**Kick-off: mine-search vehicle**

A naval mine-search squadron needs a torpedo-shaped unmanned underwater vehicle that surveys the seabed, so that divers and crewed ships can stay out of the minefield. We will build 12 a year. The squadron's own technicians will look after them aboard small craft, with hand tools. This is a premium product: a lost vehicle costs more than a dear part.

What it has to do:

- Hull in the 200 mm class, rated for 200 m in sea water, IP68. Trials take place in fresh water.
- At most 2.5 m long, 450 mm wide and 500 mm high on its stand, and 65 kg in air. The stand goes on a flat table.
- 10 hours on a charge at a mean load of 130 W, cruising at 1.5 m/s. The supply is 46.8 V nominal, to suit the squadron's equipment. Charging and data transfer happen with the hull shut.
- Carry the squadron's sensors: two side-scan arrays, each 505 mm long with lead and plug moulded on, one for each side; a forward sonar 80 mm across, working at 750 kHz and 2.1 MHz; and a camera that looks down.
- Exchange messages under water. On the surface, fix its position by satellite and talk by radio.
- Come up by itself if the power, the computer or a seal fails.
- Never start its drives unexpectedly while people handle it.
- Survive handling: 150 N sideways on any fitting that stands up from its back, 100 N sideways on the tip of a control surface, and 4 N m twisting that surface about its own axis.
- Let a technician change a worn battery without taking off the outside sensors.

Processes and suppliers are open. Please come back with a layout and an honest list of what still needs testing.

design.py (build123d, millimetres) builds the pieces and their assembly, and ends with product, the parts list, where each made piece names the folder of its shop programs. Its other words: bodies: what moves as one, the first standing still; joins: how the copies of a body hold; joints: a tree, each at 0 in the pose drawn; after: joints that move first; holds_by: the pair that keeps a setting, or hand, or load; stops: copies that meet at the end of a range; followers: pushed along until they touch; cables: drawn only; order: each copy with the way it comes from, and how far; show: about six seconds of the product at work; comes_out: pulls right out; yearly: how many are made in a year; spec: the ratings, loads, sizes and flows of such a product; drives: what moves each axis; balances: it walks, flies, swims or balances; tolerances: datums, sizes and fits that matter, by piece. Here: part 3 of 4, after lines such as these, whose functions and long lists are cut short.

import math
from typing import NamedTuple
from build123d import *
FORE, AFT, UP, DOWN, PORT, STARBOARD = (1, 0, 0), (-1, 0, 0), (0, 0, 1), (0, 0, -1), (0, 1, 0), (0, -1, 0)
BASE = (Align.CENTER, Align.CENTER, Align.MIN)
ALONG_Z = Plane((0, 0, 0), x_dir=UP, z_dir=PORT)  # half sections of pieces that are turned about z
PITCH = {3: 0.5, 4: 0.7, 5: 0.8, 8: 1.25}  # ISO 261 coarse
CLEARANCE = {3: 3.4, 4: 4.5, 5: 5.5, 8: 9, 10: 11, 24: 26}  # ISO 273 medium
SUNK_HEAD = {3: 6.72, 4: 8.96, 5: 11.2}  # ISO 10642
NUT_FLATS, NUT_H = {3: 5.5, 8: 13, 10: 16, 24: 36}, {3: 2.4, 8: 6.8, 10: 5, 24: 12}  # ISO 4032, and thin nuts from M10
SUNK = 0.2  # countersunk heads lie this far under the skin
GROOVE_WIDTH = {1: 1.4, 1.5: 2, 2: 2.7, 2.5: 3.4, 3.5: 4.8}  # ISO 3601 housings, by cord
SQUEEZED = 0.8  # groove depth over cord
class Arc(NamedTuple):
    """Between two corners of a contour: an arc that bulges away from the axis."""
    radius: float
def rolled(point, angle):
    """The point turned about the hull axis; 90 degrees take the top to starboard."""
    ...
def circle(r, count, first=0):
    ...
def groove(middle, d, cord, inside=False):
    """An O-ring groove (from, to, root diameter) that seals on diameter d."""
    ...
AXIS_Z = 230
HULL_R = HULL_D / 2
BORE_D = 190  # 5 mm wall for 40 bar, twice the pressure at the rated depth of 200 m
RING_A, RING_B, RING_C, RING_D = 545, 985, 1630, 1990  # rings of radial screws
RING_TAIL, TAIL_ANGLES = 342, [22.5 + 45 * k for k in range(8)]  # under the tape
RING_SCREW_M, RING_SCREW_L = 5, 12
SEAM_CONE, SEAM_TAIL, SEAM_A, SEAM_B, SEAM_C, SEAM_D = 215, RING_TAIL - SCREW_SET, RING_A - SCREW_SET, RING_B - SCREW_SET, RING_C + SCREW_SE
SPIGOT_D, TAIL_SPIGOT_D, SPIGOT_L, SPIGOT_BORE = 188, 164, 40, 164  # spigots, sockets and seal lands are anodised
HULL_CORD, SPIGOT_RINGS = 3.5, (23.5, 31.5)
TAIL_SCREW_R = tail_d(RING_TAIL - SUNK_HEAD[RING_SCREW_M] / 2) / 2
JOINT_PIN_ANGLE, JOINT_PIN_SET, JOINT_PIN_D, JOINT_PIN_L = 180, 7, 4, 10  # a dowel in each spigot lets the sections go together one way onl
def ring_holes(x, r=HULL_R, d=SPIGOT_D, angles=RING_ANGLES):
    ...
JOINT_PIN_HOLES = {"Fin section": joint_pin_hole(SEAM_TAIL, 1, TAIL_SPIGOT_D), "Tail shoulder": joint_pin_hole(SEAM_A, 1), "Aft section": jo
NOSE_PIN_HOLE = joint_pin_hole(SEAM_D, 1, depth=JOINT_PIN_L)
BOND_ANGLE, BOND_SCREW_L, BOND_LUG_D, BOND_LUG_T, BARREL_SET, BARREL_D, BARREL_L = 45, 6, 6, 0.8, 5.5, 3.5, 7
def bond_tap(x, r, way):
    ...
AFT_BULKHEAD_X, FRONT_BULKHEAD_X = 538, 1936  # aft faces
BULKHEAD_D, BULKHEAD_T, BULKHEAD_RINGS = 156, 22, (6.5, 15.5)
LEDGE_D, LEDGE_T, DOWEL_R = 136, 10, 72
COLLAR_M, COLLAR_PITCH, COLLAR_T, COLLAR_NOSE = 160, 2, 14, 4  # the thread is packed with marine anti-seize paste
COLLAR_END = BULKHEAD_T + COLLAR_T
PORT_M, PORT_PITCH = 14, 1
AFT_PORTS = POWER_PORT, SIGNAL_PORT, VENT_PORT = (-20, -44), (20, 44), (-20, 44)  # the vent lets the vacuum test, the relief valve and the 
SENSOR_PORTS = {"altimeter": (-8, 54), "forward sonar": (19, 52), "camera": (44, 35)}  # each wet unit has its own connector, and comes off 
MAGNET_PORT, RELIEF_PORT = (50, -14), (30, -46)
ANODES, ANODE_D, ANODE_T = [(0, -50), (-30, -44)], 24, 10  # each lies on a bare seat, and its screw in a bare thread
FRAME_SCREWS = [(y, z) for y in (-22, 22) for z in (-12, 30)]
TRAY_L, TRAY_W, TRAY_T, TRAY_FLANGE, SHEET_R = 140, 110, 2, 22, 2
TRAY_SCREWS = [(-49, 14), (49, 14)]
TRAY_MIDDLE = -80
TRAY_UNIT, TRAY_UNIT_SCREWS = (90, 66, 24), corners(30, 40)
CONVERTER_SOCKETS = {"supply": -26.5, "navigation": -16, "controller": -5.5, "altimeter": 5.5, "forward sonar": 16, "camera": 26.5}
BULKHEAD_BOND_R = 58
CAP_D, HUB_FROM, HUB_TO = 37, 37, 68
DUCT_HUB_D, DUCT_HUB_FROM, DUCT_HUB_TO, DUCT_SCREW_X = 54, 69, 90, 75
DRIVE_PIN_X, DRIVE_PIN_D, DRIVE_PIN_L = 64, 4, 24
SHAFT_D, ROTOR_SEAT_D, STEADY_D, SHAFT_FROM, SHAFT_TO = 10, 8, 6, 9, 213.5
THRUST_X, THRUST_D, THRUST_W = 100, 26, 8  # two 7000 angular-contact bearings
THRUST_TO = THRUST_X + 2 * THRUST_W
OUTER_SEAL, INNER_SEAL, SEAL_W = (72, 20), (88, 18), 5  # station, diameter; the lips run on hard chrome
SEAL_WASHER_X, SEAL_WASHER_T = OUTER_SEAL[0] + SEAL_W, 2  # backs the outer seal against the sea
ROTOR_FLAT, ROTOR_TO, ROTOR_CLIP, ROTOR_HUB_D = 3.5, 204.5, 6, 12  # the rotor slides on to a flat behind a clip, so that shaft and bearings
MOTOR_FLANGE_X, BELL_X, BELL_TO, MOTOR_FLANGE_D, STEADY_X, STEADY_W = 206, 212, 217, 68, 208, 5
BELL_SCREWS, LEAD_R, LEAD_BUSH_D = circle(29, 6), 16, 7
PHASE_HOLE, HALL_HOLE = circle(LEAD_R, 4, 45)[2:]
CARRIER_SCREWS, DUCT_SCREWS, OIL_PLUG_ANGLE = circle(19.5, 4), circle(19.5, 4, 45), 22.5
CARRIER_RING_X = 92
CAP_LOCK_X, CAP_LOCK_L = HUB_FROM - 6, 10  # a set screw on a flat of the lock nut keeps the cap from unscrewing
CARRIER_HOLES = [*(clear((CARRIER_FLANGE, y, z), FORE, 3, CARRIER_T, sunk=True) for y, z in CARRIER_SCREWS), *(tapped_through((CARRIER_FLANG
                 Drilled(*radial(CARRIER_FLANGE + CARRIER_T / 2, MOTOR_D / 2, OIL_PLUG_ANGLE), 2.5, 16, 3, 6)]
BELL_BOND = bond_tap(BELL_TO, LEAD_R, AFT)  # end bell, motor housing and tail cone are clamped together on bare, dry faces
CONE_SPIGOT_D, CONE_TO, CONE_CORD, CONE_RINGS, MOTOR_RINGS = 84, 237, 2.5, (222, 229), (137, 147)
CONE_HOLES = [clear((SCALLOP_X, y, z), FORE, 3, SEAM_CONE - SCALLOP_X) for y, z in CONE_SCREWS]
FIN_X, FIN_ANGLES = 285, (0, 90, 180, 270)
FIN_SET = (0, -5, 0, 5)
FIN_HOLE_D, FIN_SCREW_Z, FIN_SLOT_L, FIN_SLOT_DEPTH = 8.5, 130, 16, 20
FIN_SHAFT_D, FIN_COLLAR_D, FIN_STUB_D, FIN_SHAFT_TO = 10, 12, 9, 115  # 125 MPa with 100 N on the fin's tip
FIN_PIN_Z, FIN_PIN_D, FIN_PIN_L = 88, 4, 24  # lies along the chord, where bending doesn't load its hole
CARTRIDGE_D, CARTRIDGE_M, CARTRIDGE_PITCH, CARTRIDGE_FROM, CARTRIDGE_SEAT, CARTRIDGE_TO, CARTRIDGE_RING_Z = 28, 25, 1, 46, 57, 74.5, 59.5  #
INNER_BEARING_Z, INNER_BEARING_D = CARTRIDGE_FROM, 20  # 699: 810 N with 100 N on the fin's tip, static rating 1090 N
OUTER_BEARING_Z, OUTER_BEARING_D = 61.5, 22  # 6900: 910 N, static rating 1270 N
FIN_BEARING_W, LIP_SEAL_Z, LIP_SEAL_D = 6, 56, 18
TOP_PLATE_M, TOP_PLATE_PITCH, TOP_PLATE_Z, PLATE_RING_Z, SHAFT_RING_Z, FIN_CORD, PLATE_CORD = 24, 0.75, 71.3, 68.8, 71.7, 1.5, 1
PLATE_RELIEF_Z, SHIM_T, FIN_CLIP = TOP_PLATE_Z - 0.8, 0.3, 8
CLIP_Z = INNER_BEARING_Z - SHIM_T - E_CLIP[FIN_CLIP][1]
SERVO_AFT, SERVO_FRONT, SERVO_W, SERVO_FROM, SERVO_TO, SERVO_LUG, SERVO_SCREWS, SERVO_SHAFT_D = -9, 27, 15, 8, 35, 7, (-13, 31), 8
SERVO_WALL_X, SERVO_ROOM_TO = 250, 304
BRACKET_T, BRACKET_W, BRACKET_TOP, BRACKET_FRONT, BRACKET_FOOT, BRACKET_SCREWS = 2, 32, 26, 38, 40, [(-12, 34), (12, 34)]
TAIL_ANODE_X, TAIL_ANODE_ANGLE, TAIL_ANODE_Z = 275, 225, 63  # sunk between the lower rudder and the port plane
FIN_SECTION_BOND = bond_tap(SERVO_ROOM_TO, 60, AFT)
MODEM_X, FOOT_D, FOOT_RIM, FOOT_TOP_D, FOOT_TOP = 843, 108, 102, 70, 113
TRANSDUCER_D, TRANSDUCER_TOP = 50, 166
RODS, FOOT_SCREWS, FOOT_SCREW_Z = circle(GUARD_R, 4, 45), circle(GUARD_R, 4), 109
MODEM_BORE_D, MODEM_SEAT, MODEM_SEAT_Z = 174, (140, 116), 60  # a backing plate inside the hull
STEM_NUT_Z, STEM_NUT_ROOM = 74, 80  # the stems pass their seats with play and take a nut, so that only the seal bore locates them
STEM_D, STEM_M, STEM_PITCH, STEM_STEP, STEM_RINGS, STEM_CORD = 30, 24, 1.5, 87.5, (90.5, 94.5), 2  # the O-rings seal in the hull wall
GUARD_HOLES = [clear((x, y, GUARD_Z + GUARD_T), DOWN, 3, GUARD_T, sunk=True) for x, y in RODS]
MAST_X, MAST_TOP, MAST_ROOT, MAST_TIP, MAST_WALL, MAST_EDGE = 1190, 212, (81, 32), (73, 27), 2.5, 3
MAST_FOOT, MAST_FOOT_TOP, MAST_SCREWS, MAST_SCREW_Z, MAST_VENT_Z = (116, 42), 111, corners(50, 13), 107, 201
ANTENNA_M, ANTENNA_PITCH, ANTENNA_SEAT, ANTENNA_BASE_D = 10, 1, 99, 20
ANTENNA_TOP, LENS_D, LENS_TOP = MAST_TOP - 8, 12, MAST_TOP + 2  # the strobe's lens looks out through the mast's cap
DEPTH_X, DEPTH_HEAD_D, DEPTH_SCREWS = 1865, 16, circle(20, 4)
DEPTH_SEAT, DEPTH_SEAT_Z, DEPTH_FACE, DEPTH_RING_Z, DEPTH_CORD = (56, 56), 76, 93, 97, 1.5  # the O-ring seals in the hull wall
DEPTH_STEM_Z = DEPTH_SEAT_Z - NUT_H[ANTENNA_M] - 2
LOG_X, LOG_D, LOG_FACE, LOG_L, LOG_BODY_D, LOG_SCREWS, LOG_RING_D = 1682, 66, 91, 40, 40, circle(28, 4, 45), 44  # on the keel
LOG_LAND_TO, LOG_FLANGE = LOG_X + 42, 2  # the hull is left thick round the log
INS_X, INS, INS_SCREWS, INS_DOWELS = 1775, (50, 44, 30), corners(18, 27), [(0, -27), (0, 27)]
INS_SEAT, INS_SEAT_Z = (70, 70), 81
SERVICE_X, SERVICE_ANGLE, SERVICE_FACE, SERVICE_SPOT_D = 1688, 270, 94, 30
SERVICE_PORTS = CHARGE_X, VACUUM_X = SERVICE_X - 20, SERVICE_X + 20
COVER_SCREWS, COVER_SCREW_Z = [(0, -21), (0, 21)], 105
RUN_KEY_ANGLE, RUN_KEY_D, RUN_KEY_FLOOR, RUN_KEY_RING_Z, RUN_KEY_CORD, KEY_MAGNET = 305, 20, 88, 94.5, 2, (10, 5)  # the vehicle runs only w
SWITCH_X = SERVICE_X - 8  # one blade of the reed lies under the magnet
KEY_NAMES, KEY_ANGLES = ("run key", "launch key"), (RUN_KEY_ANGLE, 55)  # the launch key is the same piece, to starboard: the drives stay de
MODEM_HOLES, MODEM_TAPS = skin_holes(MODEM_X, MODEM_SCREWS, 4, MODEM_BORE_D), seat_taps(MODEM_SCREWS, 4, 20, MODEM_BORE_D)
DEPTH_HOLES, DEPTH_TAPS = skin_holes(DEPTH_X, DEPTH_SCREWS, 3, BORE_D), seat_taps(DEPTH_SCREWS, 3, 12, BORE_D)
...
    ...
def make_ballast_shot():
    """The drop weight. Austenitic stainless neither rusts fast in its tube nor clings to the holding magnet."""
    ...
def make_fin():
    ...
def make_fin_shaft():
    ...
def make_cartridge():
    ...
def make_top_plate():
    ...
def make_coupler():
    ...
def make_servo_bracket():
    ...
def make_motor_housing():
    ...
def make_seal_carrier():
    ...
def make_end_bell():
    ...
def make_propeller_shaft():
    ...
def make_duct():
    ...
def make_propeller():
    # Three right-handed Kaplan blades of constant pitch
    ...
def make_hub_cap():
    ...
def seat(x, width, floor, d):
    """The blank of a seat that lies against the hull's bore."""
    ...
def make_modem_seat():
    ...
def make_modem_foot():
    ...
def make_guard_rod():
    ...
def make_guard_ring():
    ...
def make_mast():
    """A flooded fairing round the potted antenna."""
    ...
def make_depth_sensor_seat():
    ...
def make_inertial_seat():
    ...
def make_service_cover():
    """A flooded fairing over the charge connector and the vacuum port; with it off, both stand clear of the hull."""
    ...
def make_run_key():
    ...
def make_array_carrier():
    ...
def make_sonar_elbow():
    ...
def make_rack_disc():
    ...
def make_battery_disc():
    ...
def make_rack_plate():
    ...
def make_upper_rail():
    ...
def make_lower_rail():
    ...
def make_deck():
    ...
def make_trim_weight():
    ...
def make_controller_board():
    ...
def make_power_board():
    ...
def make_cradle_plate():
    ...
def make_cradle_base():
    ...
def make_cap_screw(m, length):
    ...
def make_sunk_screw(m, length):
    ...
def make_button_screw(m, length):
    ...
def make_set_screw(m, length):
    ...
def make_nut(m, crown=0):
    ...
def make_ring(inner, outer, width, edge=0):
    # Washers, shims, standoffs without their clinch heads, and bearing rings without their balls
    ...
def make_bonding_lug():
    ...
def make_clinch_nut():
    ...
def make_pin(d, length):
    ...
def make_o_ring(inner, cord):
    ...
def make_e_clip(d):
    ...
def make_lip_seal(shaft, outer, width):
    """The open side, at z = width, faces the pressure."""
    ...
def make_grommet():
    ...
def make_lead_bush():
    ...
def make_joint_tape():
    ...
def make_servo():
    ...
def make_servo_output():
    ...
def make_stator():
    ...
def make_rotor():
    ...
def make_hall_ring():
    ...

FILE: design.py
def unit(size, screws, sockets, fins=0, feet=0):
    """A cased electronic unit on a flanged base, or on feet of that length. Each socket is (y, +1 for the front face or -1 for the aft one)."""
    length, width, height = size
    with BuildPart() as case:
        with Locations(*((x, 0) for x, y in screws[::2]) if feet else [(0, 0)]):
            Box(feet or length, 2 * max(y for x, y in screws) + UNIT_FLANGE, UNIT_BASE, align=BASE)
        with BuildSketch():
            RectangleRounded(length, width, 3)
        extrude(amount=height)
        for k in range(fins):
            block(both(length), both(3, (k - (fins - 1) / 2) * 7), (height - 4, height), Mode.SUBTRACT)
        for y, end in sockets:
            block((end * length / 2, end * (length / 2 + SOCKET_L)), both(10, y), both(8, height / 2))
        with Locations(*screws):
            Cylinder(CLEARANCE[3] / 2, UNIT_BASE, align=BASE, mode=Mode.SUBTRACT)
    return case.part


def make_motor_driver():
    return unit(TRAY_UNIT, TRAY_UNIT_SCREWS, [(y, -1) for y in (-26, -13, 13, 26)], fins=7)


def make_converter():
    return unit(TRAY_UNIT, TRAY_UNIT_SCREWS, [(y, -1) for y in CONVERTER_SOCKETS.values()], fins=7)


def make_computer():
    length, width, height = COMPUTER
    with BuildPart() as case:
        add(unit(COMPUTER, unit_screws(COMPUTER), [(-28, -1), *((y, 1) for y in (-28, -10, 10, 28))], fins=9))
        for row, sockets in ((SOCKET_ROW, DATA_SOCKETS), (-SOCKET_ROW, LOWER_SOCKETS)):
            for y in sockets.values():
                block((length / 2, length / 2 + SOCKET_L), both(10, y), both(8, height / 2 + row))
    return case.part


def make_sonar_unit():
    return unit(SONAR_UNIT, unit_screws(SONAR_UNIT), [(-SONAR_SOCKET_Y, 1), (SONAR_SOCKET_Y, 1), (SONAR_SOCKET_Y, -1)], fins=8, feet=UNIT_FOOT)


def make_modem_stack():
    return unit(MODEM_STACK, unit_screws(MODEM_STACK), [(0, 1), (MODEM_SOCKET_Y, 1)], fins=8, feet=UNIT_FOOT)


def make_reserve_battery():
    return unit(RESERVE, unit_screws(RESERVE), [(y, 1) for y in RESERVE_SOCKETS])


def make_section_plug():
    # Plug, socket and bracket, drawn mated as one piece
    length, width, height = SECTION_PLUG
    with BuildPart() as mated:
        add(unit(SECTION_PLUG, unit_screws(SECTION_PLUG), [(SECTION_PINS["bond"], 1)]))
        block((-length / 2 - SOCKET_L, 0), both(width - 2), both(8, height / 2))
    return mated.part


def make_inertial_unit():
    with BuildPart() as case:
        add(unit(INS, INS_SCREWS, [(y, -1) for y in (-14, 0, 14)]))
        with Locations(*INS_DOWELS):
            Cylinder(3.05 / 2, UNIT_BASE, align=BASE, mode=Mode.SUBTRACT)
    return case.part


def make_battery():
    """13S3P 18650 cells between two flame-retardant holders, with their protector and gauge."""
    length, width, height = BATTERY
    with BuildPart() as module:
        for z in (0, height - 10):
            with BuildSketch(Plane.XY.offset(z)):
                RectangleRounded(length, width, 4)
            extrude(amount=10)
        with BuildSketch(Plane.XY.offset((height - CELL[1]) / 2)):
            with Locations(*GridLocations(CELL_PITCH, CELL_PITCH, 8, 5).local_locations[:-1]):
                Circle(CELL[0] / 2)
        extrude(amount=CELL[1])
        for x, y in BATTERY_SCREWS:
            bore((x, y, 0), UP, 4, 8)
    return module.part


def make_desiccant():
    with BuildPart() as bag:
        Box(*DESICCANT, align=BASE)
        fillet(bag.edges().filter_by(Axis.Z), 8)
    return bag.part


def make_leak_probe():
    with BuildPart() as probe:
        seat(both(24), 12, BORE_D / 2 - 5, BORE_D)
    return probe.part


def make_magnetic_switch():
    with BuildPart() as switch:
        seat(both(32), 10, SPIGOT_BORE / 2 - 6, SPIGOT_BORE)
    return switch.part


def fitting(outside):
    """A round bought unit about z."""
    with BuildPart() as part:
        revolve(half_section(outside, plane=ALONG_Z), Axis.Z)
    return part.part


def port_fitting(d, length):
    """Screws into a bulkhead port; its hexagon bears on z = 0 with a face O-ring of its own."""
    with BuildPart() as part:
        revolve(half_section([(-BULKHEAD_T, PORT_M, 0.6), (0, PORT_M), (0, d), (length, d, 1.5)], plane=ALONG_Z), Axis.Z)
        with BuildSketch():
            RegularPolygon(9.5, 6, major_radius=False)
        extrude(amount=6)
    return part.part


def make_bulkhead_connector():
    return port_fitting(WET_PLUG_D, CONNECTOR_L)


def make_vacuum_port():
    return port_fitting(18, 14)


def make_relief_valve():
    return port_fitting(18, 20)


def make_tail_vent():
    # Its float, which shuts the bore against water, is left out
    with BuildPart() as vent:
        add(port_fitting(16, 12))
        bore((0, 0, -BULKHEAD_T), UP, 4, 2 * BULKHEAD_T)
    return vent.part


def make_transducer():
    with BuildPart() as transducer:
        add(fitting([(MODEM_SEAT_Z, STEM_M, 1), (STEM_STEP, STEM_M), (STEM_STEP, STEM_D - 0.1, 0.6), (FOOT_TOP, STEM_D - 0.1), (FOOT_TOP, TRANSDUCER_D), (TRANSDUCER_TOP - 4, TRANSDUCER_D), Arc(4),
                     (TRANSDUCER_TOP, TRANSDUCER_D - 8)]))
        cut_grooves([groove(z, STEM_D, STEM_CORD) for z in STEM_RINGS], Axis.Z)
    return transducer.part


def make_antenna():
    return fitting([(RIB_D / 2, ANTENNA_M, 0.6), (ANTENNA_SEAT, ANTENNA_M), (ANTENNA_SEAT, ANTENNA_BASE_D), (MAST_FOOT_TOP, ANTENNA_BASE_D, 1), (MAST_FOOT_TOP, 16), (ANTENNA_TOP, 16, 1.5)])


def make_strobe_lens():
    return fitting([(ANTENNA_TOP, LENS_D), (LENS_TOP - 1, LENS_D), Arc(1), (LENS_TOP, LENS_D - 2)])


def make_depth_sensor():
    with BuildPart() as sensor:
        add(fitting([(DEPTH_STEM_Z, ANTENNA_M, 0.6), (DEPTH_FACE, ANTENNA_M), (DEPTH_FACE, DEPTH_HEAD_D - 0.1, 0.5), (HULL_R + 1, DEPTH_HEAD_D - 0.1, 0.5)]))
        cut_grooves([groove(DEPTH_RING_Z, DEPTH_HEAD_D, DEPTH_CORD)], Axis.Z)
        with BuildSketch(Plane.XY.offset(HULL_R + 1)):
            RegularPolygon(2, 6, major_radius=False)  # pressure port and key socket
        extrude(amount=-3, mode=Mode.SUBTRACT)
    return sensor.part


def make_doppler_log():
    with BuildPart() as log:
        add(fitting([(LOG_FACE - LOG_L, LOG_BODY_D, 2), (LOG_FACE, LOG_BODY_D), (LOG_FACE, LOG_D, 0.6), (HULL_R - 6, LOG_D), (HULL_R - 1.5, LOG_D / 2)]))
        cut_grooves([(LOG_FACE, LOG_FACE + SQUEEZED * CONE_CORD, LOG_RING_D + 2 * GROOVE_WIDTH[CONE_CORD])], Axis.Z, inside=True)
        rod((0, 0, LOG_FACE), UP, LOG_RING_D, 3)
        for x, y in LOG_SCREWS:
            bore((x, y, LOG_FACE), UP, CLEARANCE[3], LOG_FLANGE)
            bore((x, y, LOG_FACE + LOG_FLANGE), UP, 6.2, 10)
    return log.part


def make_array():
    with BuildPart() as array:
        block(both(ARRAY_L), both(ARRAY_W - 0.3), (ARRAY_FLOOR, SONAR_TOP + 0.2))
        block(both(ARRAY_L), both(SONAR_W), (SONAR_TOP + 0.2, ARRAY_FACE))
        for x in ARRAY_SCREWS:
            bore((x, 0, ARRAY_FLOOR), UP, 4, 9)
    return array.part


def make_array_connector():
    """The socket, which screws into the elbow at z = 0."""
    waist = PLUG_FACE - PLUG_WAIST[1] + PLUG_WAIST[0]
    return fitting([(-7, ELBOW_M, 0.6), (0, ELBOW_M), (0, PLUG_D, 1), (waist, PLUG_D, 2.5), (waist, 13), (PLUG_FACE, 13), (PLUG_FACE, ELBOW_M), (PLUG_FACE + PLUG_NOSE, ELBOW_M, 0.6)])


def make_array_plug():
    # Its locking sleeve, which turns on it, is drawn in one with it
    with BuildPart() as body:
        add(fitting([(PLUG_FACE, PLUG_D, 2.5), (PLUG_END - 14, PLUG_D), (PLUG_END, 11)]))
        bore((0, 0, PLUG_FACE), UP, ELBOW_M, PLUG_NOSE + 1)
    return body.part


def make_holding_magnet():
    with BuildPart() as magnet:
        add(fitting([(0, MAGNET_D, 0.4), (MAGNET_H, MAGNET_D, 1)]))
        bore((0, 0, MAGNET_H), DOWN, 4, 10)
    return magnet.part


def make_plunger():
    with BuildPart() as body:
        add(fitting([(0, PLUNGER_D, 0.3), (PLUNGER_L, PLUNGER_D, 0.5)]))
        bore((0, 0, 0), UP, PLUNGER_PIN_D + 0.1, PLUNGER_L / 2)
    return body.part


def make_altimeter():
    with BuildPart() as altimeter:
        add(fitting([(ALTIMETER_Z, ALTIMETER_D, 2), (FRAME_Z, ALTIMETER_D), (FRAME_Z, LEAD_BOSS_D), (FRAME_Z + FRAME_T + 2, LEAD_BOSS_D, 1)]))
        for x, y in ALTIMETER_SCREWS:
            bore((x, y, FRAME_Z), DOWN, 4, 10)
    return altimeter.part


def make_camera():
    with BuildPart() as camera:
        add(fitting([(CAMERA_Z, CAMERA_D, 2), (FRAME_Z, CAMERA_D), (FRAME_Z, LEAD_BOSS_D), (FRAME_Z + FRAME_T + 2, LEAD_BOSS_D, 1)]))
        bore((0, 0, CAMERA_Z), UP, 16, 2)  # window
        for x, y in circle(13, 6):
            bore((x, y, CAMERA_Z), UP, 6, 1)  # lamps
        for x, y in CAMERA_SCREWS:
            bore((x, y, FRAME_Z), DOWN, 4, 10)
    return camera.part

def make_lookout_sonar():
    with BuildPart() as sonar:
        rod((0, 0, FRAME_Z), DOWN, 2 * LOOKOUT_R, LOOKOUT_H)
        block((-LOOKOUT_R, -28), both(2 * LOOKOUT_R), (FRAME_Z - LOOKOUT_H, FRAME_Z), Mode.SUBTRACT)
        block((-28, 0), both(2 * LOOKOUT_R), (FRAME_Z - LOOKOUT_H, FRAME_Z))
        rod((0, 0, FRAME_Z), UP, LEAD_BOSS_D, FRAME_T + 2)
        for x, y in LOOKOUT_SCREWS:
            bore((x, y, FRAME_Z), DOWN, 4, 10)
    return sonar.part


def make_pinger():
    with BuildPart() as pinger:
        rod((PINGER_SCREWS[0] - 6, 0, PINGER_D / 2 + 6), FORE, PINGER_D, PINGER_SCREWS[1] - PINGER_SCREWS[0] + 12)
        for x in PINGER_SCREWS:
            block(both(12, x), both(16), (0, 12))
            bore((x, 0, 0), UP, 4, 10)
    return pinger.part


# ================================================================ where every copy stands
HULL = Pos(0, 0, AXIS_Z)
FLIP = Rot(180, 0, 0)


def on_hull(x, angle=0):
    return HULL * Rot(angle, 0, 0) * Pos(x, 0, 0)


def facing(at, way):
    return Plane(at, z_dir=way).location


def on_axis(x, way=FORE):
    return HULL * facing((x, 0, 0), way)


def sunk_in(holes, frame=HULL, by=SUNK):
    return [frame * facing(Vector(h.at) + Vector(h.along) * by, -Vector(h.along)) for h in holes]


def axial(x, spots, way):
    return [HULL * facing((x, y, z), way) for y, z in spots]


def upright(frames, spots, z, way=UP):
    return [frame * facing((x, y, z), way) for frame in frames for x, y in spots]


FINS = [on_hull(FIN_X, a) for a in FIN_ANGLES]
TURNED = [at * Rot(0, 0, turn) for at, turn in zip(FINS, FIN_SET)]
TRAYS = [on_hull(AFT_BULKHEAD_X), on_hull(FRONT_BULKHEAD_X)]
BATTERIES = [on_hull(x) * Pos(0, 0, BATTERY_Z) for x in BATTERY_X]
WEIGHTS = [on_hull(x) * Pos(0, RAIL / 2 - LOWER_RAIL[0], LOWER_RAIL[1]) for x in WEIGHT_X]
BONDS = [BELL_BOND, FIN_SECTION_BOND, *SHOULDER_BONDS, AFT_BOND, MIDDLE_BOND, FORWARD_BOND, bond_tap(FRONT_BULKHEAD_X, BULKHEAD_BOND_R, FORE)]
LUGS = [Plane(tap.at, x_dir=rolled(PORT, BOND_ANGLE), z_dir=-Vector(tap.along)).location for tap in BONDS]
SERVICE, KEYS, TAIL_ANODE = on_hull(SERVICE_X, SERVICE_ANGLE), [on_hull(SERVICE_X, a) for a in KEY_ANGLES], on_hull(TAIL_ANODE_X, TAIL_ANODE_ANGLE) * Pos(0, 0, TAIL_ANODE_Z)
SONARS, ELBOWS = [on_hull(SONAR_X, a) for a in SONAR_ANGLES], [on_hull(ELBOW_X, a) for a in SONAR_ANGLES]
MODEM, LOG, INERTIAL = on_hull(MODEM_X), on_hull(LOG_X, 180), on_hull(INS_X) * Pos(0, 0, -INS_SEAT_Z)
AFT_FACE, CONTROLLER_Z, POWER_BOARD_Z = AFT_BULKHEAD_X + BULKHEAD_T, STANDOFF_L - TRAY_T, DECK_Z + STANDOFF_L
FRAME_TOP = FRAME_Z + FRAME_T
SOCKETS = [at * facing((ELBOW_AFT, 0, LEAD_Z), AFT) for at in ELBOWS]


def stacked(frames, z):
    return [at * Pos(0, 0, z) for at in frames]


PLACES = {
    "Hull O-ring": [on_axis(seam + way * s) for seam, way in ((SEAM_A, 1), (SEAM_B, 1), (SEAM_C, -1)) for s in SPIGOT_RINGS],
    "Tail O-ring": [on_axis(SEAM_TAIL + s) for s in SPIGOT_RINGS],
    "Cone O-ring": [on_axis(x) for x in CONE_RINGS],
    "Motor O-ring": [on_axis(x) for x in MOTOR_RINGS],
    "Bulkhead O-ring": [on_axis(x + s) for x in (AFT_BULKHEAD_X, FRONT_BULKHEAD_X) for s in BULKHEAD_RINGS],
    "Ring screw": sunk_in([h for x in (RING_A, RING_B, RING_C, RING_D) for h in ring_holes(x)]),
    "Tail joint screw": sunk_in(ring_holes(RING_TAIL, TAIL_SCREW_R, TAIL_SPIGOT_D, TAIL_ANGLES)),
    "Cone screw": sunk_in(CONE_HOLES, by=0),
    "Joint pin": sunk_in([*JOINT_PIN_HOLES.values(), NOSE_PIN_HOLE], by=JOINT_PIN_L / 2),
    "Locking collar": [at * Pos(BULKHEAD_T, 0, 0) for at in TRAYS],
    "Bulkhead dowel": [at * facing((-4, 0, DOWEL_R), FORE) for at in TRAYS],
    "Bulkhead connector": axial(AFT_FACE, (POWER_PORT, SIGNAL_PORT), FORE) + axial(FRAME_X, (*SENSOR_PORTS.values(), MAGNET_PORT), FORE),
    "Anode": axial(FRAME_X, ANODES, FORE) + [TAIL_ANODE],
    "Anode screw": axial(FRAME_X + ANODE_T, ANODES, FORE) + stacked([TAIL_ANODE], ANODE_T),
    "Bonding lug": [HULL * at for at in LUGS], "Bonding screw": sunk_in(BONDS, by=-BOND_LUG_T),
    "Bulkhead tray": TRAYS,
    "Tray screw": [at * facing((-TRAY_T, y, z), AFT) for at in TRAYS for y, z in TRAY_SCREWS],
    "Clinch nut": upright(TRAYS, TRAY_NUTS, 0), "Tray unit screw": upright(TRAYS, TRAY_NUTS, -TRAY_T - UNIT_BASE, DOWN),
    "Standoff": upright(TRAYS, TRAY_STANDOFFS, -TRAY_T) + upright([HULL], DECK_STANDOFFS, DECK_Z),
    "Controller board": [at * Pos(TRAY_MIDDLE, 0, CONTROLLER_Z) for at in TRAYS],
    "Board screw": upright(TRAYS, TRAY_STANDOFFS, CONTROLLER_Z + BOARD_T) + upright([HULL], DECK_STANDOFFS, POWER_BOARD_Z + BOARD_T),
    "Leak probe": [on_hull(x, 180) for x in LEAK_X],
    "Magnetic switch": [on_hull(SWITCH_X, a) for a in KEY_ANGLES],
    "Run key": KEYS, "Key magnet": stacked(KEYS, RUN_KEY_FLOOR + 1), "Key O-ring": stacked(KEYS, RUN_KEY_RING_Z),
    # fin drives
    "Fin": TURNED, "Fin shaft": TURNED, "Coupler": TURNED, "Servo output": TURNED,
    "Cartridge": FINS, "Top plate": FINS, "Servo bracket": FINS, "Servo": FINS,
    "Fin screw": stacked(TURNED, FIN_SCREW_Z),
    "Outer bearing race": stacked(FINS, OUTER_BEARING_Z), "Outer bearing cone": stacked(TURNED, OUTER_BEARING_Z),
    "Inner bearing race": stacked(FINS, INNER_BEARING_Z), "Inner bearing cone": stacked(TURNED, INNER_BEARING_Z),
    "Fin shaft seal": stacked(FINS, LIP_SEAL_Z),
    "Cartridge O-ring": stacked(FINS, CARTRIDGE_RING_Z),
    "Top plate O-ring": stacked(FINS, PLATE_RING_Z), "Fin shaft O-ring": stacked(FINS, SHAFT_RING_Z),
    "Shim": stacked(TURNED, INNER_BEARING_Z - SHIM_T),
    "Circlip": stacked(TURNED, CLIP_Z),
    "Fin pin": [at * facing((-FIN_PIN_L / 2, 0, FIN_PIN_Z), FORE) for at in TURNED],
    "Servo screw": upright(FINS, [(x, 0) for x in SERVO_SCREWS], BRACKET_TOP + 2),
    "Servo nut": upright(FINS, [(x, 0) for x in SERVO_SCREWS], BRACKET_TOP - BRACKET_T, DOWN),
    "Bracket screw": [at * facing((SERVO_WALL_X - FIN_X + BRACKET_T, y, z), FORE) for at in FINS for y, z in BRACKET_SCREWS],
    # thruster
    "Thrust bearing race": [on_axis(THRUST_X + k * THRUST_W) for k in range(2)], "Thrust bearing cone": [on_axis(THRUST_X + k * THRUST_W) for k in range(2)],
    "Carrier screw": sunk_in(CARRIER_HOLES[:4]),
    "Bell screw": axial(BELL_TO, BELL_SCREWS, FORE),
    "Lead bush": axial(BELL_TO, (PHASE_HOLE, HALL_HOLE), FORE) + upright(ELBOWS, [(0, 0)], ELBOW_FACE, DOWN),
    "Duct screw": axial(DUCT_SCREW_X, DUCT_SCREWS, AFT),
    # hull fittings
    "Modem seat screw": sunk_in(MODEM_HOLES),
    "Short foot screw": upright([MODEM], FOOT_SCREWS[::2], FOOT_SCREW_Z), "Long foot screw": upright([MODEM], FOOT_SCREWS[1::2], FOOT_SCREW_Z),
    "Stem O-ring": [MODEM * Pos(0, 0, z) for z in STEM_RINGS],
    "Guard rod": upright([MODEM], RODS, 0),
    "Guard screw": sunk_in(GUARD_HOLES, MODEM),
    "Mast screw": upright([on_hull(MAST_X)], MAST_SCREWS, MAST_SCREW_Z),
    "Depth seat screw": sunk_in(DEPTH_HOLES),
    "Log screw": upright([LOG], LOG_SCREWS, LOG_FACE + LOG_FLANGE),
    "Cover screw": upright([SERVICE], COVER_SCREWS, COVER_SCREW_Z),
    "Inertial unit screw": upright([INERTIAL], INS_SCREWS, UNIT_BASE),
    "Inertial unit dowel": upright([INERTIAL], INS_DOWELS, -5),
    "Array carrier": SONARS, "Side-scan array": SONARS, "Sonar elbow": ELBOWS,
    "Array screw": upright(SONARS, [(x, 0) for x in ARRAY_SCREWS], ARRAY_SCREW_Z, DOWN),
    "Array carrier screw": upright(SONARS, SONAR_SCREWS, SONAR_TAB),
    "Array connector": SOCKETS, "Array plug": SOCKETS, "Array gland": stacked(SOCKETS, PLUG_END),
    "Elbow O-ring": stacked(ELBOWS, ELBOW_FACE + SQUEEZED * ELBOW_CORD / 2),
    "Elbow screw": upright(ELBOWS, ELBOW_SCREWS, ELBOW_PLATE),
    # rack
    "Rack disc": [on_hull(x) for x in DISC_X[:2]], "Battery disc": [on_hull(x) for x in DISC_X[2:]],
    "Upper rail": [HULL * Pos(0, y, z) for y, z in RAIL_ENDS[:2]], "Lower rail": [HULL * Pos(0, y, z) for y, z in RAIL_ENDS[2:]],
    "Rail screw": [at for x in DISC_X for at in sunk_in(DISC_TAPS, on_hull(x), -RAIL)],
    "Rail end screw": axial(RACK_TO + RACK_PLATE_T, RAIL_ENDS, FORE),
    "Rack plate screw": axial(RACK_TO, RACK_PLATE_SCREWS, AFT),
    "Battery": BATTERIES, "Battery screw": upright(BATTERIES, BATTERY_SCREWS, -RAIL, DOWN),
    "Trim weight": WEIGHTS, "Trim screw": [at for weight in WEIGHTS for at in sunk_in(WEIGHT_TAPS, weight, -RAIL)],
    "Deck screw": upright([HULL], [(x, s * UPPER_RAIL[0]) for x in DECK_SCREW_X for s in (-1, 1)], DECK_TOP),
    "Deck unit screw": sunk_in(DECK_TAPS, by=-UNIT_BASE),
    "Grommet": upright([HULL], DECK_LEAD_HOLES, DECK_Z),
    # nose
    "Frame screw": axial(FRAME_X + FRAME_T, FRAME_SCREWS, FORE),
    "Ballast tube": upright([HULL], TUBES, FRAME_Z - TUBE_L), "Ballast shot": upright([HULL], TUBES, HATCH_Z),
    "Sensor screw": upright([HULL], SENSOR_SCREWS, FRAME_TOP),
    "Pinger screw": upright([HULL], [(x, PINGER_Y) for x in PINGER_SCREWS], FRAME_Z, DOWN),
    # stand
    "Cradle base": [Pos(x, 0, 0) for x in CRADLE_X], "Cradle plate": [Pos(x, 0, 0) for x in CRADLE_X],
}


def placed(name, piece):
    return [at * piece for at in PLACES[name]]


if __name__ == "__main__":
    assembly = Compound(children=[
        HULL * make_forward_section(),  # Forward section-1
        HULL * make_middle_section(),  # Middle section-1
        HULL * make_aft_section(),  # Aft section-1
        HULL * make_tail_shoulder(),  # Tail shoulder-1
        HULL * make_fin_section(),  # Fin section-1
        HULL * make_tail_cone(),  # Tail cone-1
        HULL * make_nose_shell(),  # Nose shell-1
        HULL * make_sonar_window(),  # Sonar window-1
        HULL * make_joint_tape(),  # Joint tape-1
        *placed("Hull O-ring", make_o_ring(180, HULL_CORD)),  # Hull O-ring
        *placed("Tail O-ring", make_o_ring(156, HULL_CORD)),  # Tail O-ring
        *placed("Cone O-ring", make_o_ring(80, CONE_CORD)),  # Cone O-ring
        *placed("Motor O-ring", make_o_ring(47, CONE_CORD)),  # Motor O-ring
        *placed("Ring screw", make_sunk_screw(RING_SCREW_M, RING_SCREW_L)),  # Ring screw
        *placed("Tail joint screw", make_sunk_screw(RING_SCREW_M, RING_SCREW_L)),  # Tail joint screw
        *placed("Joint pin", make_pin(JOINT_PIN_D, JOINT_PIN_L)),  # Joint pin
        *placed("Cone screw", make_cap_screw(3, 16)),  # Cone screw
        TRAYS[0] * make_aft_bulkhead(),  # Aft bulkhead-1
        TRAYS[1] * make_front_bulkhead(),  # Front bulkhead-1
        *placed("Bulkhead O-ring", make_o_ring(150, HULL_CORD)),  # Bulkhead O-ring
        *placed("Locking collar", make_locking_collar()),  # Locking collar
        *placed("Bulkhead dowel", make_pin(3, 8)),  # Bulkhead dowel
        *placed("Bulkhead connector", make_bulkhead_connector()),  # Bulkhead connector
        HULL * facing((AFT_FACE, *VENT_PORT), FORE) * make_tail_vent(),  # Tail vent-1
        HULL * facing((FRAME_X, *RELIEF_PORT), FORE) * make_relief_valve(),  # Relief valve-1
        on_hull(CHARGE_X, SERVICE_ANGLE) * Pos(0, 0, SERVICE_FACE) * make_bulkhead_connector(),  # Charge connector-1
        on_hull(VACUUM_X, SERVICE_ANGLE) * Pos(0, 0, SERVICE_FACE) * make_vacuum_port(),  # Vacuum port-1
        SERVICE * make_service_cover(),  # Service cover-1
        *placed("Cover screw", make_cap_screw(4, 16)),  # Cover screw
        *placed("Anode", make_ring(CLEARANCE[4], ANODE_D, ANODE_T, 0.5)),  # Anode
        *placed("Anode screw", make_cap_screw(4, 16)),  # Anode screw
        *placed("Bonding lug", make_bonding_lug()),  # Bonding lug
        *placed("Bonding screw", make_cap_screw(3, BOND_SCREW_L)),  # Bonding screw
        *placed("Bulkhead tray", make_bulkhead_tray()),  # Bulkhead tray
        *placed("Tray screw", make_cap_screw(4, 10)),  # Tray screw
        TRAYS[0] * Pos(TRAY_MIDDLE, 0, -TRAY_T) * FLIP * make_motor_driver(),  # Motor driver-1
        TRAYS[1] * Pos(TRAY_MIDDLE, 0, -TRAY_T) * FLIP * make_converter(),  # Sensor converter-1
        *placed("Clinch nut", make_clinch_nut()),  # Clinch nut
        *placed("Tray unit screw", make_cap_screw(3, 8)),  # Tray unit screw
        *placed("Standoff", make_ring(3, STANDOFF_D, STANDOFF_L)),  # Standoff
        *placed("Controller board", make_controller_board()),  # Controller board
        *placed("Board screw", make_cap_screw(3, 6)),  # Board screw
        *placed("Leak probe", make_leak_probe()),  # Leak probe
        *placed("Magnetic switch", make_magnetic_switch()),  # Magnetic switch
        *placed("Run key", make_run_key()),  # Run key
        *placed("Key magnet", make_pin(*KEY_MAGNET)),  # Key magnet
        *placed("Key O-ring", make_o_ring(16.5, RUN_KEY_CORD)),  # Key O-ring
        *placed("Fin", make_fin()),  # Fin
        *placed("Fin screw", make_cap_screw(3, 20)),  # Fin screw
        *placed("Fin shaft", make_fin_shaft()),  # Fin shaft
        *placed("Fin pin", make_pin(FIN_PIN_D, FIN_PIN_L)),  # Fin pin
        *placed("Cartridge", make_cartridge()),  # Cartridge
        *placed("Cartridge O-ring", make_o_ring(25.5, FIN_CORD)),  # Cartridge O-ring
        *placed("Top plate", make_top_plate()),  # Top plate
        *placed("Top plate O-ring", make_o_ring(20, PLATE_CORD)),  # Top plate O-ring
        *placed("Fin shaft O-ring", make_o_ring(FIN_SHAFT_D, FIN_CORD)),  # Fin shaft O-ring
        *placed("Outer bearing race", make_ring(14.2, OUTER_BEARING_D, FIN_BEARING_W, 0.3)),  # Outer bearing race
        *placed("Outer bearing cone", make_ring(FIN_SHAFT_D, 13.8, FIN_BEARING_W, 0.2)),  # Outer bearing cone
        *placed("Fin shaft seal", make_lip_seal(FIN_SHAFT_D, LIP_SEAL_D, SEAL_W)),  # Fin shaft seal
        *placed("Inner bearing race", make_ring(12.9, INNER_BEARING_D, FIN_BEARING_W, 0.3)),  # Inner bearing race
        *placed("Inner bearing cone", make_ring(FIN_STUB_D, 12.5, FIN_BEARING_W, 0.2)),  # Inner bearing cone
        *placed("Shim", make_ring(FIN_STUB_D + 0.1, 12, SHIM_T)),  # Shim
        *placed("Circlip", make_e_clip(FIN_CLIP)),  # Circlip
        *placed("Coupler", make_coupler()),  # Coupler
        *placed("Servo", make_servo()),  # Servo
        *placed("Servo output", make_servo_output()),  # Servo output
        *placed("Servo bracket", make_servo_bracket()),  # Servo bracket
        *placed("Servo screw", make_cap_screw(3, 10)),  # Servo screw
        *placed("Servo nut", make_nut(3, crown=1.6)),  # Servo nut
        *placed("Bracket screw", make_cap_screw(3, 8)),  # Bracket screw
        HULL * make_motor_housing(),  # Motor housing-1
        HULL * make_stator(),  # Motor stator-1
        HULL * make_hall_ring(),  # Hall sensor ring-1
        HULL * make_rotor(),  # Motor rotor-1
        HULL * Plane((ROTOR_TO, 0, 0), x_dir=UP, z_dir=FORE).location * make_e_clip(ROTOR_CLIP),  # Rotor clip-1
        HULL * make_propeller_shaft(),  # Propeller shaft-1
        *placed("Thrust bearing race", make_ring(15.7, THRUST_D, THRUST_W, 0.3)),  # Thrust bearing race
        *placed("Thrust bearing cone", make_ring(SHAFT_D, 15.1, THRUST_W, 0.3)),  # Thrust bearing cone
        on_axis(THRUST_TO) * make_ring(SHAFT_D + 0.1, 14, 1),  # Bearing spacer-1
        on_axis(THRUST_TO + 1) * make_nut(SHAFT_D),  # Bearing nut-1
        on_axis(STEADY_X) * make_ring(8.6, 13, STEADY_W, 0.3),  # Steady bearing race-1
        on_axis(STEADY_X) * make_ring(STEADY_D, 8.2, STEADY_W, 0.2),  # Steady bearing cone-1
        HULL * make_end_bell(),  # End bell-1
        *placed("Bell screw", make_cap_screw(4, 20)),  # Bell screw
        *placed("Lead bush", make_lead_bush()),  # Lead bush
        HULL * make_seal_carrier(),  # Seal carrier-1
        on_axis(CARRIER_RING_X) * make_o_ring(23.5, 1.5),  # Carrier O-ring-1
        on_axis(OUTER_SEAL[0] + SEAL_W, AFT) * make_lip_seal(SHAFT_D, OUTER_SEAL[1], SEAL_W),  # Outer shaft seal-1
        on_axis(SEAL_WASHER_X) * make_ring(SHAFT_D + 0.5, OUTER_SEAL[1], SEAL_WASHER_T),  # Seal washer-1
        on_axis(INNER_SEAL[0] + SEAL_W, AFT) * make_lip_seal(SHAFT_D, INNER_SEAL[1], SEAL_W),  # Inner shaft seal-1
        sunk_in(CARRIER_HOLES[-1:], by=0.5)[0] * make_set_screw(3, 4),  # Oil plug-1
        *placed("Carrier screw", make_sunk_screw(3, 12)),  # Carrier screw
        HULL * make_duct(),  # Duct-1
        *placed("Duct screw", make_cap_screw(3, 12)),  # Duct screw
        HULL * Pos(DRIVE_PIN_X, 0, -DRIVE_PIN_L / 2) * make_pin(DRIVE_PIN_D, DRIVE_PIN_L),  # Drive pin-1
        HULL * make_propeller(),  # Propeller-1
        on_axis(HUB_FROM, AFT) * make_ring(8.4, 16, 1.6),  # Propeller washer-1
        HULL * Plane((HUB_FROM - 1.6, 0, 0), x_dir=PORT, z_dir=AFT).location * make_nut(8, crown=2.4),  # Propeller nut-1
        HULL * make_hub_cap(),  # Hub cap-1
        HULL * facing((CAP_LOCK_X, 0, -NUT_FLATS[8] / 2 - CAP_LOCK_L), DOWN) * make_set_screw(3, CAP_LOCK_L),  # Cap lock screw-1
        MODEM * make_modem_seat(),  # Modem seat-1
        *placed("Modem seat screw", make_sunk_screw(4, 20)),  # Modem seat screw
        MODEM * make_modem_foot(),  # Modem foot-1
        *placed("Short foot screw", make_cap_screw(4, 16)),  # Short foot screw
        *placed("Long foot screw", make_cap_screw(4, 20)),  # Long foot screw
        MODEM * make_transducer(),  # Modem transducer-1
        *placed("Stem O-ring", make_o_ring(26.5, STEM_CORD)),  # Stem O-ring
        MODEM * facing((0, 0, STEM_NUT_Z), DOWN) * make_nut(STEM_M),  # Stem nut-1
        *placed("Guard rod", make_guard_rod()),  # Guard rod
        MODEM * make_guard_ring(),  # Guard ring-1
        *placed("Guard screw", make_sunk_screw(3, 8)),  # Guard screw
        on_hull(MAST_X) * make_antenna(),  # Antenna-1
        on_hull(MAST_X) * make_strobe_lens(),  # Strobe lens-1
        on_hull(MAST_X) * make_mast(),  # Mast-1
        *placed("Mast screw", make_cap_screw(4, 16)),  # Mast screw
        on_hull(DEPTH_X) * make_depth_sensor_seat(),  # Depth sensor seat-1
        *placed("Depth seat screw", make_sunk_screw(3, 12)),  # Depth seat screw
        on_hull(DEPTH_X) * make_depth_sensor(),  # Depth sensor-1
        on_hull(DEPTH_X) * Pos(0, 0, DEPTH_RING_Z) * make_o_ring(13.5, DEPTH_CORD),  # Depth sensor O-ring-1
        on_hull(DEPTH_X) * facing((0, 0, DEPTH_SEAT_Z), DOWN) * make_nut(ANTENNA_M),  # Depth sensor nut-1
        LOG * make_doppler_log(),  # Doppler log-1

        LOG * Pos(0, 0, LOG_FACE + SQUEEZED * CONE_CORD / 2) * make_o_ring(LOG_RING_D, CONE_CORD),  # Log O-ring-1
        *placed("Log screw", make_cap_screw(3, 8)),  # Log screw
        on_hull(INS_X, 180) * make_inertial_seat(),  # Inertial seat-1
        INERTIAL * make_inertial_unit(),  # Inertial unit-1
        *placed("Inertial unit dowel", make_pin(3, 8)),  # Inertial unit dowel
        *placed("Inertial unit screw", make_cap_screw(3, 8)),  # Inertial unit screw
        *placed("Array carrier", make_array_carrier()),  # Array carrier
        *placed("Side-scan array", make_array()),  # Side-scan array
        *placed("Array screw", make_cap_screw(4, 16)),  # Array screw
        *placed("Array carrier screw", make_cap_screw(4, 25)),  # Array carrier screw
        *placed("Array gland", make_ring(ARRAY_LEAD_D + 0.3, GLAND_D, GLAND_L, 0.5)),  # Array gland
        *placed("Array plug", make_array_plug()),  # Array plug
        *placed("Array connector", make_array_connector()),  # Array connector
        *placed("Sonar elbow", make_sonar_elbow()),  # Sonar elbow
        *placed("Elbow O-ring", make_o_ring(ELBOW_RING_D, ELBOW_CORD)),  # Elbow O-ring
        *placed("Elbow screw", make_cap_screw(3, 10)),  # Elbow screw
        on_hull(RACK_TO) * make_rack_plate(),  # Rack plate-1
        *placed("Rack disc", make_rack_disc()),  # Rack disc
        *placed("Battery disc", make_battery_disc()),  # Battery disc
        *placed("Upper rail", make_upper_rail()),  # Upper rail
        *placed("Lower rail", make_lower_rail()),  # Lower rail
        *placed("Rail screw", make_button_screw(4, 20)),  # Rail screw
        *placed("Rail end screw", make_cap_screw(4, 16)),  # Rail end screw
        *placed("Rack plate screw", make_cap_screw(4, 12)),  # Rack plate screw
        *placed("Battery", make_battery()),  # Battery
        *placed("Trim weight", make_trim_weight()),  # Trim weight
        *placed("Trim screw", make_button_screw(4, 16)),  # Trim screw
        *placed("Battery screw", make_button_screw(4, 16)),  # Battery screw
        HULL * make_deck(),  # Deck-1
        *placed("Deck screw", make_button_screw(4, 10)),  # Deck screw
        *placed("Grommet", make_grommet()),  # Grommet
        HULL * Pos(RESERVE_X, RESERVE_Y, DECK_TOP) * make_reserve_battery(),  # Emergency battery-1
        HULL * Pos(MODEM_STACK_X, 0, DECK_Z) * FLIP * make_modem_stack(),  # Modem stack-1
        HULL * Pos(SECTION_PLUG_X, 0, DECK_TOP) * make_section_plug(),  # Section plug-1
        HULL * Pos(COMPUTER_X, 0, DECK_TOP) * make_computer(),  # Computer-1
        HULL * Pos(SONAR_UNIT_X, 0, DECK_TOP) * make_sonar_unit(),  # Sonar electronics-1
        *placed("Deck unit screw", make_cap_screw(3, 6)),  # Deck unit screw
        HULL * Pos(POWER_BOARD_X, 0, POWER_BOARD_Z) * make_power_board(),  # Power board-1
        HULL * Pos(DESICCANT_X, DESICCANT_Y, DECK_TOP) * make_desiccant(),  # Desiccant-1
        HULL * make_nose_frame(),  # Nose frame-1
        *placed("Frame screw", make_cap_screw(4, 16)),  # Frame screw
        *placed("Ballast tube", make_ballast_tube()),  # Ballast tube
        *placed("Ballast shot", make_ballast_shot()),  # Ballast shot
        HULL * Pos(MAGNET_X, 0, HATCH_Z) * make_holding_magnet(),  # Holding magnet-1
        HULL * Pos(MAGNET_X, 0, HATCH_Z + MAGNET_H + 8) * make_cap_screw(4, 16),  # Magnet screw-1
        HULL * Pos(MAGNET_X, PLUNGER_Y, PLUNGER_Z) * make_plunger(),  # Kick-off plunger-1
        HULL * Pos(MAGNET_X, PLUNGER_Y, HATCH_Z) * make_pin(PLUNGER_PIN_D, 8),  # Plunger pin-1
        HULL * make_hatch(),  # Hatch-1
        HULL * Pos(MAGNET_X, 0, KEEPER_Z - SQUEEZED * KEEPER_CORD / 2) * make_o_ring(KEEPER_STEM_D, KEEPER_CORD),  # Keeper cushion-1
        HULL * Pos(MAGNET_X, 0, KEEPER_Z) * make_keeper(),  # Keeper-1
        HULL * facing((MAGNET_X, 0, KEEPER_FOOT_Z), DOWN) * make_ring(*KEEPER_WASHER),  # Keeper washer-1
        HULL * facing((MAGNET_X, 0, KEEPER_FOOT_Z - KEEPER_WASHER[2]), DOWN) * make_cap_screw(4, KEEPER_SCREW_L),  # Keeper screw-1
        HULL * facing((HINGE_X, -HINGE_PIN_L / 2, HINGE_Z), PORT) * make_pin(HINGE_PIN_D, HINGE_PIN_L),  # Hinge pin-1
        on_hull(ALTIMETER_X) * make_altimeter(),  # Altimeter-1
        on_hull(LOOKOUT_X) * make_lookout_sonar(),  # Forward sonar-1
        on_hull(CAMERA_X) * Pos(0, CAMERA_Y, 0) * make_camera(),  # Camera-1
        *placed("Sensor screw", make_cap_screw(4, 16)),  # Sensor screw
        HULL * Pos(0, PINGER_Y, FRAME_TOP) * make_pinger(),  # Pinger-1
        *placed("Pinger screw", make_cap_screw(4, 16)),  # Pinger screw
        *placed("Cradle base", make_cradle_base()),  # Cradle base
        *placed("Cradle plate", make_cradle_plate()),  # Cradle plate
    ])


# ================================================================ product
ALUMINIUM, SHEET, STAINLESS, ACETAL = "aluminium 6061-T6", "aluminium 5052-H32", "stainless steel 316", "acetal (POM)"
YELLOW, ORANGE, BLACK, ANODISED = "#f0b000 paint", "#dc4a14 paint", "black plastic", "black anodised"


def made(name, material, finish, **more):
    return {name: {"folder": name.lower().replace(" ", "_"), "material": material, "finish": finish, **more}}


def hull_piece(name, **more):
    return made(name, ALUMINIUM, YELLOW, **more)


def standard(size, *names):
    """Fasteners are A4 stainless. Dry screws and plain nuts take medium thread-locker, and the oil plug thread sealant. Screws in the wet go into holes that are filled
    with jointing compound, which keeps the sea from the bare thread. Anode and bonding screws go in clean, metal on metal."""
    return {name: {"bought": size, "material": STAINLESS, "finish": "stainless steel"} for name in names}


def bearing(size, name):
    return {f"{name} {ring}": {"bought": size, "material": "stainless steel 440C", "finish": "stainless steel"} for ring in ("race", "cone")}


def rubber(size, *names):
    return {name: {"bought": size, "material": "rubber NBR", "finish": "black rubber"} for name in names}


def shaft_seal(size, name):
    return {name: {"bought": f"rotary shaft lip seal {size}, PTFE-faced lip with stainless spring, 40 bar", "material": "rubber FKM", "finish": "black rubber"}}


def bought(name, what, grams, finish=BLACK, **more):
    return {name: {"bought": what, "grams": grams, "finish": finish, **more}}


def thread(male, d, pitch, start, end):
    return {"male": male, "d": d, "pitch": pitch, "from": list(start), "to": list(end)}


def stem(d, pitch, start, end):
    return [thread(True, d, pitch, (0, 0, start), (0, 0, end))]


def sealing_screw(name, m, length):
    return {name: {**standard(f"countersunk sealing screw M{m}x{length} with O-ring under the head, 100 bar", name)[name], "threads": stem(m, PITCH[m], (m - SUNK_HEAD[m]) / 2, -length)}}


def inserts(spots, z, depth):
    return [thread(False, 4, PITCH[4], (x, y, z), (x, y, z + depth)) for x, y in spots]


def collar_thread(x):
    return thread(False, COLLAR_M, COLLAR_PITCH, (x + BULKHEAD_T + COLLAR_NOSE, 0, 0), (x + COLLAR_END, 0, 0))


def copies(name, numbers=None):
    return [f"{name}-{k}" for k in numbers or range(1, len(PLACES.get(name, [0])) + 1)]


def nth(k, each):
    """The copy numbers of the k-th set of `each` copies."""
    return range((k - 1) * each + 1, k * each + 1)


def put(names, way=None, travel=30, **more):
    return {"put": names.split(", ") if isinstance(names, str) else names, **({"from": list(way), "travel": travel} if way else {}), **more}


def fit(name, numbers=None, travel=30):
    """Screws and fittings go in along their own axes; those that are parallel share a step."""
    steps = {}
    for k in numbers or range(1, len(PLACES[name]) + 1):
        steps.setdefault(tuple(round(v, 5) + 0 for v in Plane(PLACES[name][k - 1]).z_dir), []).append(f"{name}-{k}")
    return [put(names, way, travel) for way, names in steps.items()]


def group(name, *steps):
    return {"group": name, "steps": list(steps)}


def fin_drive(k):
    out, inward, clip = (tuple(v) for v in (Plane(FINS[k - 1]).z_dir, -Plane(FINS[k - 1]).z_dir, -Plane(TURNED[k - 1]).x_dir))
    return [
        group(f"top plate {k}", put(f"Top plate-{k}"), put(f"Top plate O-ring-{k}", inward, 6), put(f"Fin shaft O-ring-{k}", out, 6)),
        group(f"fin shaft {k}", put(f"Fin shaft-{k}"), put(f"Outer bearing race-{k}, Outer bearing cone-{k}", inward)),
        group(f"cartridge {k}", put(f"Cartridge-{k}"), put(f"Fin shaft seal-{k}", out), put(f"Inner bearing race-{k}, Inner bearing cone-{k}", inward), put(f"@fin shaft {k}", out, 40),
              put(f"Shim-{k}", inward), put(f"Circlip-{k}", clip), put(f"@top plate {k}", out, 55), *fit("Fin pin", [k]), put(f"Cartridge O-ring-{k}", inward)),
        group(f"servo {k}", put(f"Servo bracket-{k}"), put(f"Servo-{k}, Servo output-{k}", out, 45), *fit("Servo screw", nth(k, 2)), *fit("Servo nut", nth(k, 2)), put(f"Coupler-{k}", out)),
    ]


def bulkhead_set(k, disc, unit_name, *fittings):
    return [
        group(f"tray {k}", put(f"Bulkhead tray-{k}"), put(copies("Standoff", nth(k, 4)), DOWN), *fit("Clinch nut", nth(k, 4)), put(unit_name, DOWN), *fit("Tray unit screw", nth(k, 4)),
              put(f"Controller board-{k}", UP), *fit("Board screw", nth(k, 4))),
        group(f"bulkhead {k}", put(disc), put(f"Bulkhead O-ring-{2 * k - 1}", AFT), put(f"Bulkhead O-ring-{2 * k}", FORE), *fittings, put(f"@tray {k}", AFT), *fit("Tray screw", nth(k, 2))),
    ]


def side_scan(k):
    out = tuple(Plane(SONARS[k - 1]).z_dir)
    return [group(f"elbow {k}", put(f"Sonar elbow-{k}"), put(f"Elbow O-ring-{k}", [-v for v in out]), *fit("Array connector", [k]), *fit("Lead bush", [2 + k])),
            group(f"array {k}", put(f"Array carrier-{k}"), put(f"Side-scan array-{k}", out), *fit("Array screw", nth(k, 4)))]


def mount_array(k):
    """The array goes on with its plug drawn back; the plug is then pushed home and locked."""
    out = Plane(SONARS[k - 1]).z_dir
    return [put(f"@array {k}", out), *fit("Array carrier screw", nth(k, 4)), put(f"Array plug-{k}, Array gland-{k}", path=[[-PLUG_TRAVEL, 0, 0], list(out * 40)])]


def bond(*numbers):
    return [step for k in numbers for step in (*fit("Bonding lug", [k]), *fit("Bonding screw", [k]))]


def leak_probe(k, run):
    return put(f"Leak probe-{k}", path=[[0, 0, 40], [run, 0, 0]])


def lead(d, finish, *points):
    """A cable on the hull through these corners, each rounded to more than three diameters."""
    marks = [Vector(p) + Vector(0, 0, AXIS_Z) for p in points]
    ways = [(b - a).normalized() for a, b in zip(marks, marks[1:])]
    path = [(marks[0], ways[0])]
    for corner, before, after in zip(marks[1:], ways, ways[1:]):
        setback = max(3.6 * d * math.tan(math.radians(before.get_angle(after)) / 2), d)
        path += [(corner - before * setback, before), (corner + after * setback, after)]
    path.append((marks[-1], ways[-1]))
    return {"d": d, "finish": finish, "through": [["hull", [round(v, 2) for v in at], [round(v, 4) for v in way]] for at, way in path]}


def plug(x, spot, z, high):
    """The way down into a board's upright socket."""
    return (x + spot[0], spot[1], high), (x + spot[0], spot[1], z + BOARD_T)


def tail_plug(name, high=38):
    return plug(AFT_BULKHEAD_X + TRAY_MIDDLE, CONTROLLER_PLUGS[name], CONTROLLER_Z, high)


def nose_plug(name, high=38):
    return plug(FRONT_BULKHEAD_X + TRAY_MIDDLE, CONTROLLER_PLUGS[name], CONTROLLER_Z, high)


def coil_core(finish, side):
    """One of the release coil's two cores, from the nose controller to the magnet connector."""
    way = (*nose_plug("magnet", 28)[::-1], (1880, 61, 28), (1900, 61, MAGNET_PORT[1]), (1922, *MAGNET_PORT))
    return lead(1.5, finish, *((x + side, y + side, z) for x, y, z in way), (FRONT_BULKHEAD_X, MAGNET_PORT[0] + side, MAGNET_PORT[1]))


def power_plug(name, high=62):
    return plug(POWER_BOARD_X, POWER_PLUGS[name], POWER_BOARD_Z, high)


def jack(x, size, y, end, run, base=DECK_TOP):
    """The way into a unit's socket, after a straight run."""
    mouth = x + end * (size[0] / 2 + SOCKET_L)
    return (mouth + end * run, y, base + size[2] / 2), (mouth, y, base + size[2] / 2)


def tray_jack(bulkhead_x, y, run):
    return jack(bulkhead_x + TRAY_MIDDLE, TRAY_UNIT, y, -1, run, -TRAY_T - TRAY_UNIT[2])


def converter_jack(name, run):
    return tray_jack(FRONT_BULKHEAD_X, CONVERTER_SOCKETS[name], run)


def computer_jack(y, end, run, row=0):
    return jack(COMPUTER_X, COMPUTER, y, end, run, DECK_TOP + row * SOCKET_ROW)


def data_lead(name, to, *points):
    """From the computer's upper row forward along the port side, through the rack plate to station `to`, and on through the points."""
    return lead(3.5, DATA, *computer_jack(DATA_SOCKETS[name], 1, 40, 1)[::-1], (1230 - DATA_SOCKETS[name] / 4, *DATA_LANES[name]), (to, *DATA_LANES[name]), *points)


def lower_lead(name, d, *points):
    """From the computer's lower row forward along the starboard side, and on through the points."""
    return lead(d, SIGNAL, *computer_jack(LOWER_SOCKETS[name], 1, 16, -1)[::-1], (1205, *LOWER_LANES[name]), (1496, *LOWER_LANES[name]), *points)


def inertial_jack(y, run):
    return jack(INS_X, INS, y, -1, run, -INS_SEAT_Z)


def reserve_jack(y, run):
    return jack(RESERVE_X, RESERVE, RESERVE_Y + y, 1, run)


def modem_jack(y, run):
    return jack(MODEM_STACK_X, MODEM_STACK, y, 1, run, DECK_Z - MODEM_STACK[2])


def section_jack(y, run, end=-1):
    """The way into the rack's half of the section plug."""
    return jack(SECTION_PLUG_X, SECTION_PLUG, y, end, run)


def along_roof(name, x):
    """From station x forward under the hull's roof, and down into the section plug."""
    y = SECTION_PINS[name]
    return (x, y, ROOF_Z), (SECTION_PLUG_X, y, ROOF_Z), (SECTION_PLUG_X, y, DECK_TOP + SECTION_PLUG[2])


def under_seat(name, x):
    """From station x forward under the modem's seat, and up to the roof."""
    return *((at, SECTION_PINS[name], MODEM_SEAT_Z - 5) for at in (x, 925)), *along_roof(name, 960)


def up_the_wall(x, start, end):
    """Round the hull's bore between two angles, outside the rack's discs."""
    steps = round(abs(end - start) / 25)
    return [rolled((x, 0, BORE_D / 2 - 2), start + (end - start) * k / steps) for k in range(steps + 1)]


def lug(k, run):
    """The way into the k-th bonding lug's barrel, after a straight run."""
    return [tuple((LUGS[k - 1] * Pos(BARREL_SET, 0, BARREL_L + out)).position) for out in (run, 0)]


def bond_lead(*points):
    return lead(2, BONDING, *points)


def pack_leads(k, power, gauge):
    """A pack's two leads rise through its grommet, and go on to the power board through their own points."""
    (x, y), top = DECK_LEAD_HOLES[k - 1], BATTERY_Z + BATTERY[2]
    return [lead(5, POWER, (x, y, top), (x, y, power[0][2]), *power, *power_plug(f"battery {k}", power[-1][2])),
            lead(2.5, DATA, (x - 4.2, y, top), (x - 4.2, y, gauge[0][2]), *gauge, *power_plug(f"gauge {k}", gauge[-1][2]))]


def array_leads(angle, side, name):
    start, end, width, floor = LEAD_POCKET
    y, bight = width / 2 - 2, start + PLUG_TRAVEL / 2 + 4
    outside = [(end - 15, -y, ARRAY_FLOOR), (end - 15, -y, floor + 3.5), (bight, -y, floor + 3.5), (bight, y, floor + 3.5), (end - 22, y, floor + 3.5), (end, 0, LEAD_Z), (SONAR_L / 2 + GLAND_L, 0, LEAD_Z)]
    inside = [(ELBOW_X + ELBOW_AFT + 7, 0, LEAD_Z), (ELBOW_X, 0, LEAD_Z), (ELBOW_X, 0, 73), (1505, 0, 73)]
    return [lead(ARRAY_LEAD_D, SIGNAL, *(rolled((SONAR_X + u, v, w), angle) for u, v, w in outside)),
            lead(2.4, SIGNAL, *(rolled(p, angle) for p in inside), *up_the_wall(1480, -side * 110, -side * 35), *along_roof(name, 1495)),
            lead(2.4, SIGNAL, *section_jack(side * SONAR_SOCKET_Y, 15)[::-1], *jack(SONAR_UNIT_X, SONAR_UNIT, side * SONAR_SOCKET_Y, 1, 15))]


POWER, SIGNAL, DATA, BONDING, WET = "red plastic", "grey plastic", "blue plastic", "green plastic", "black rubber"
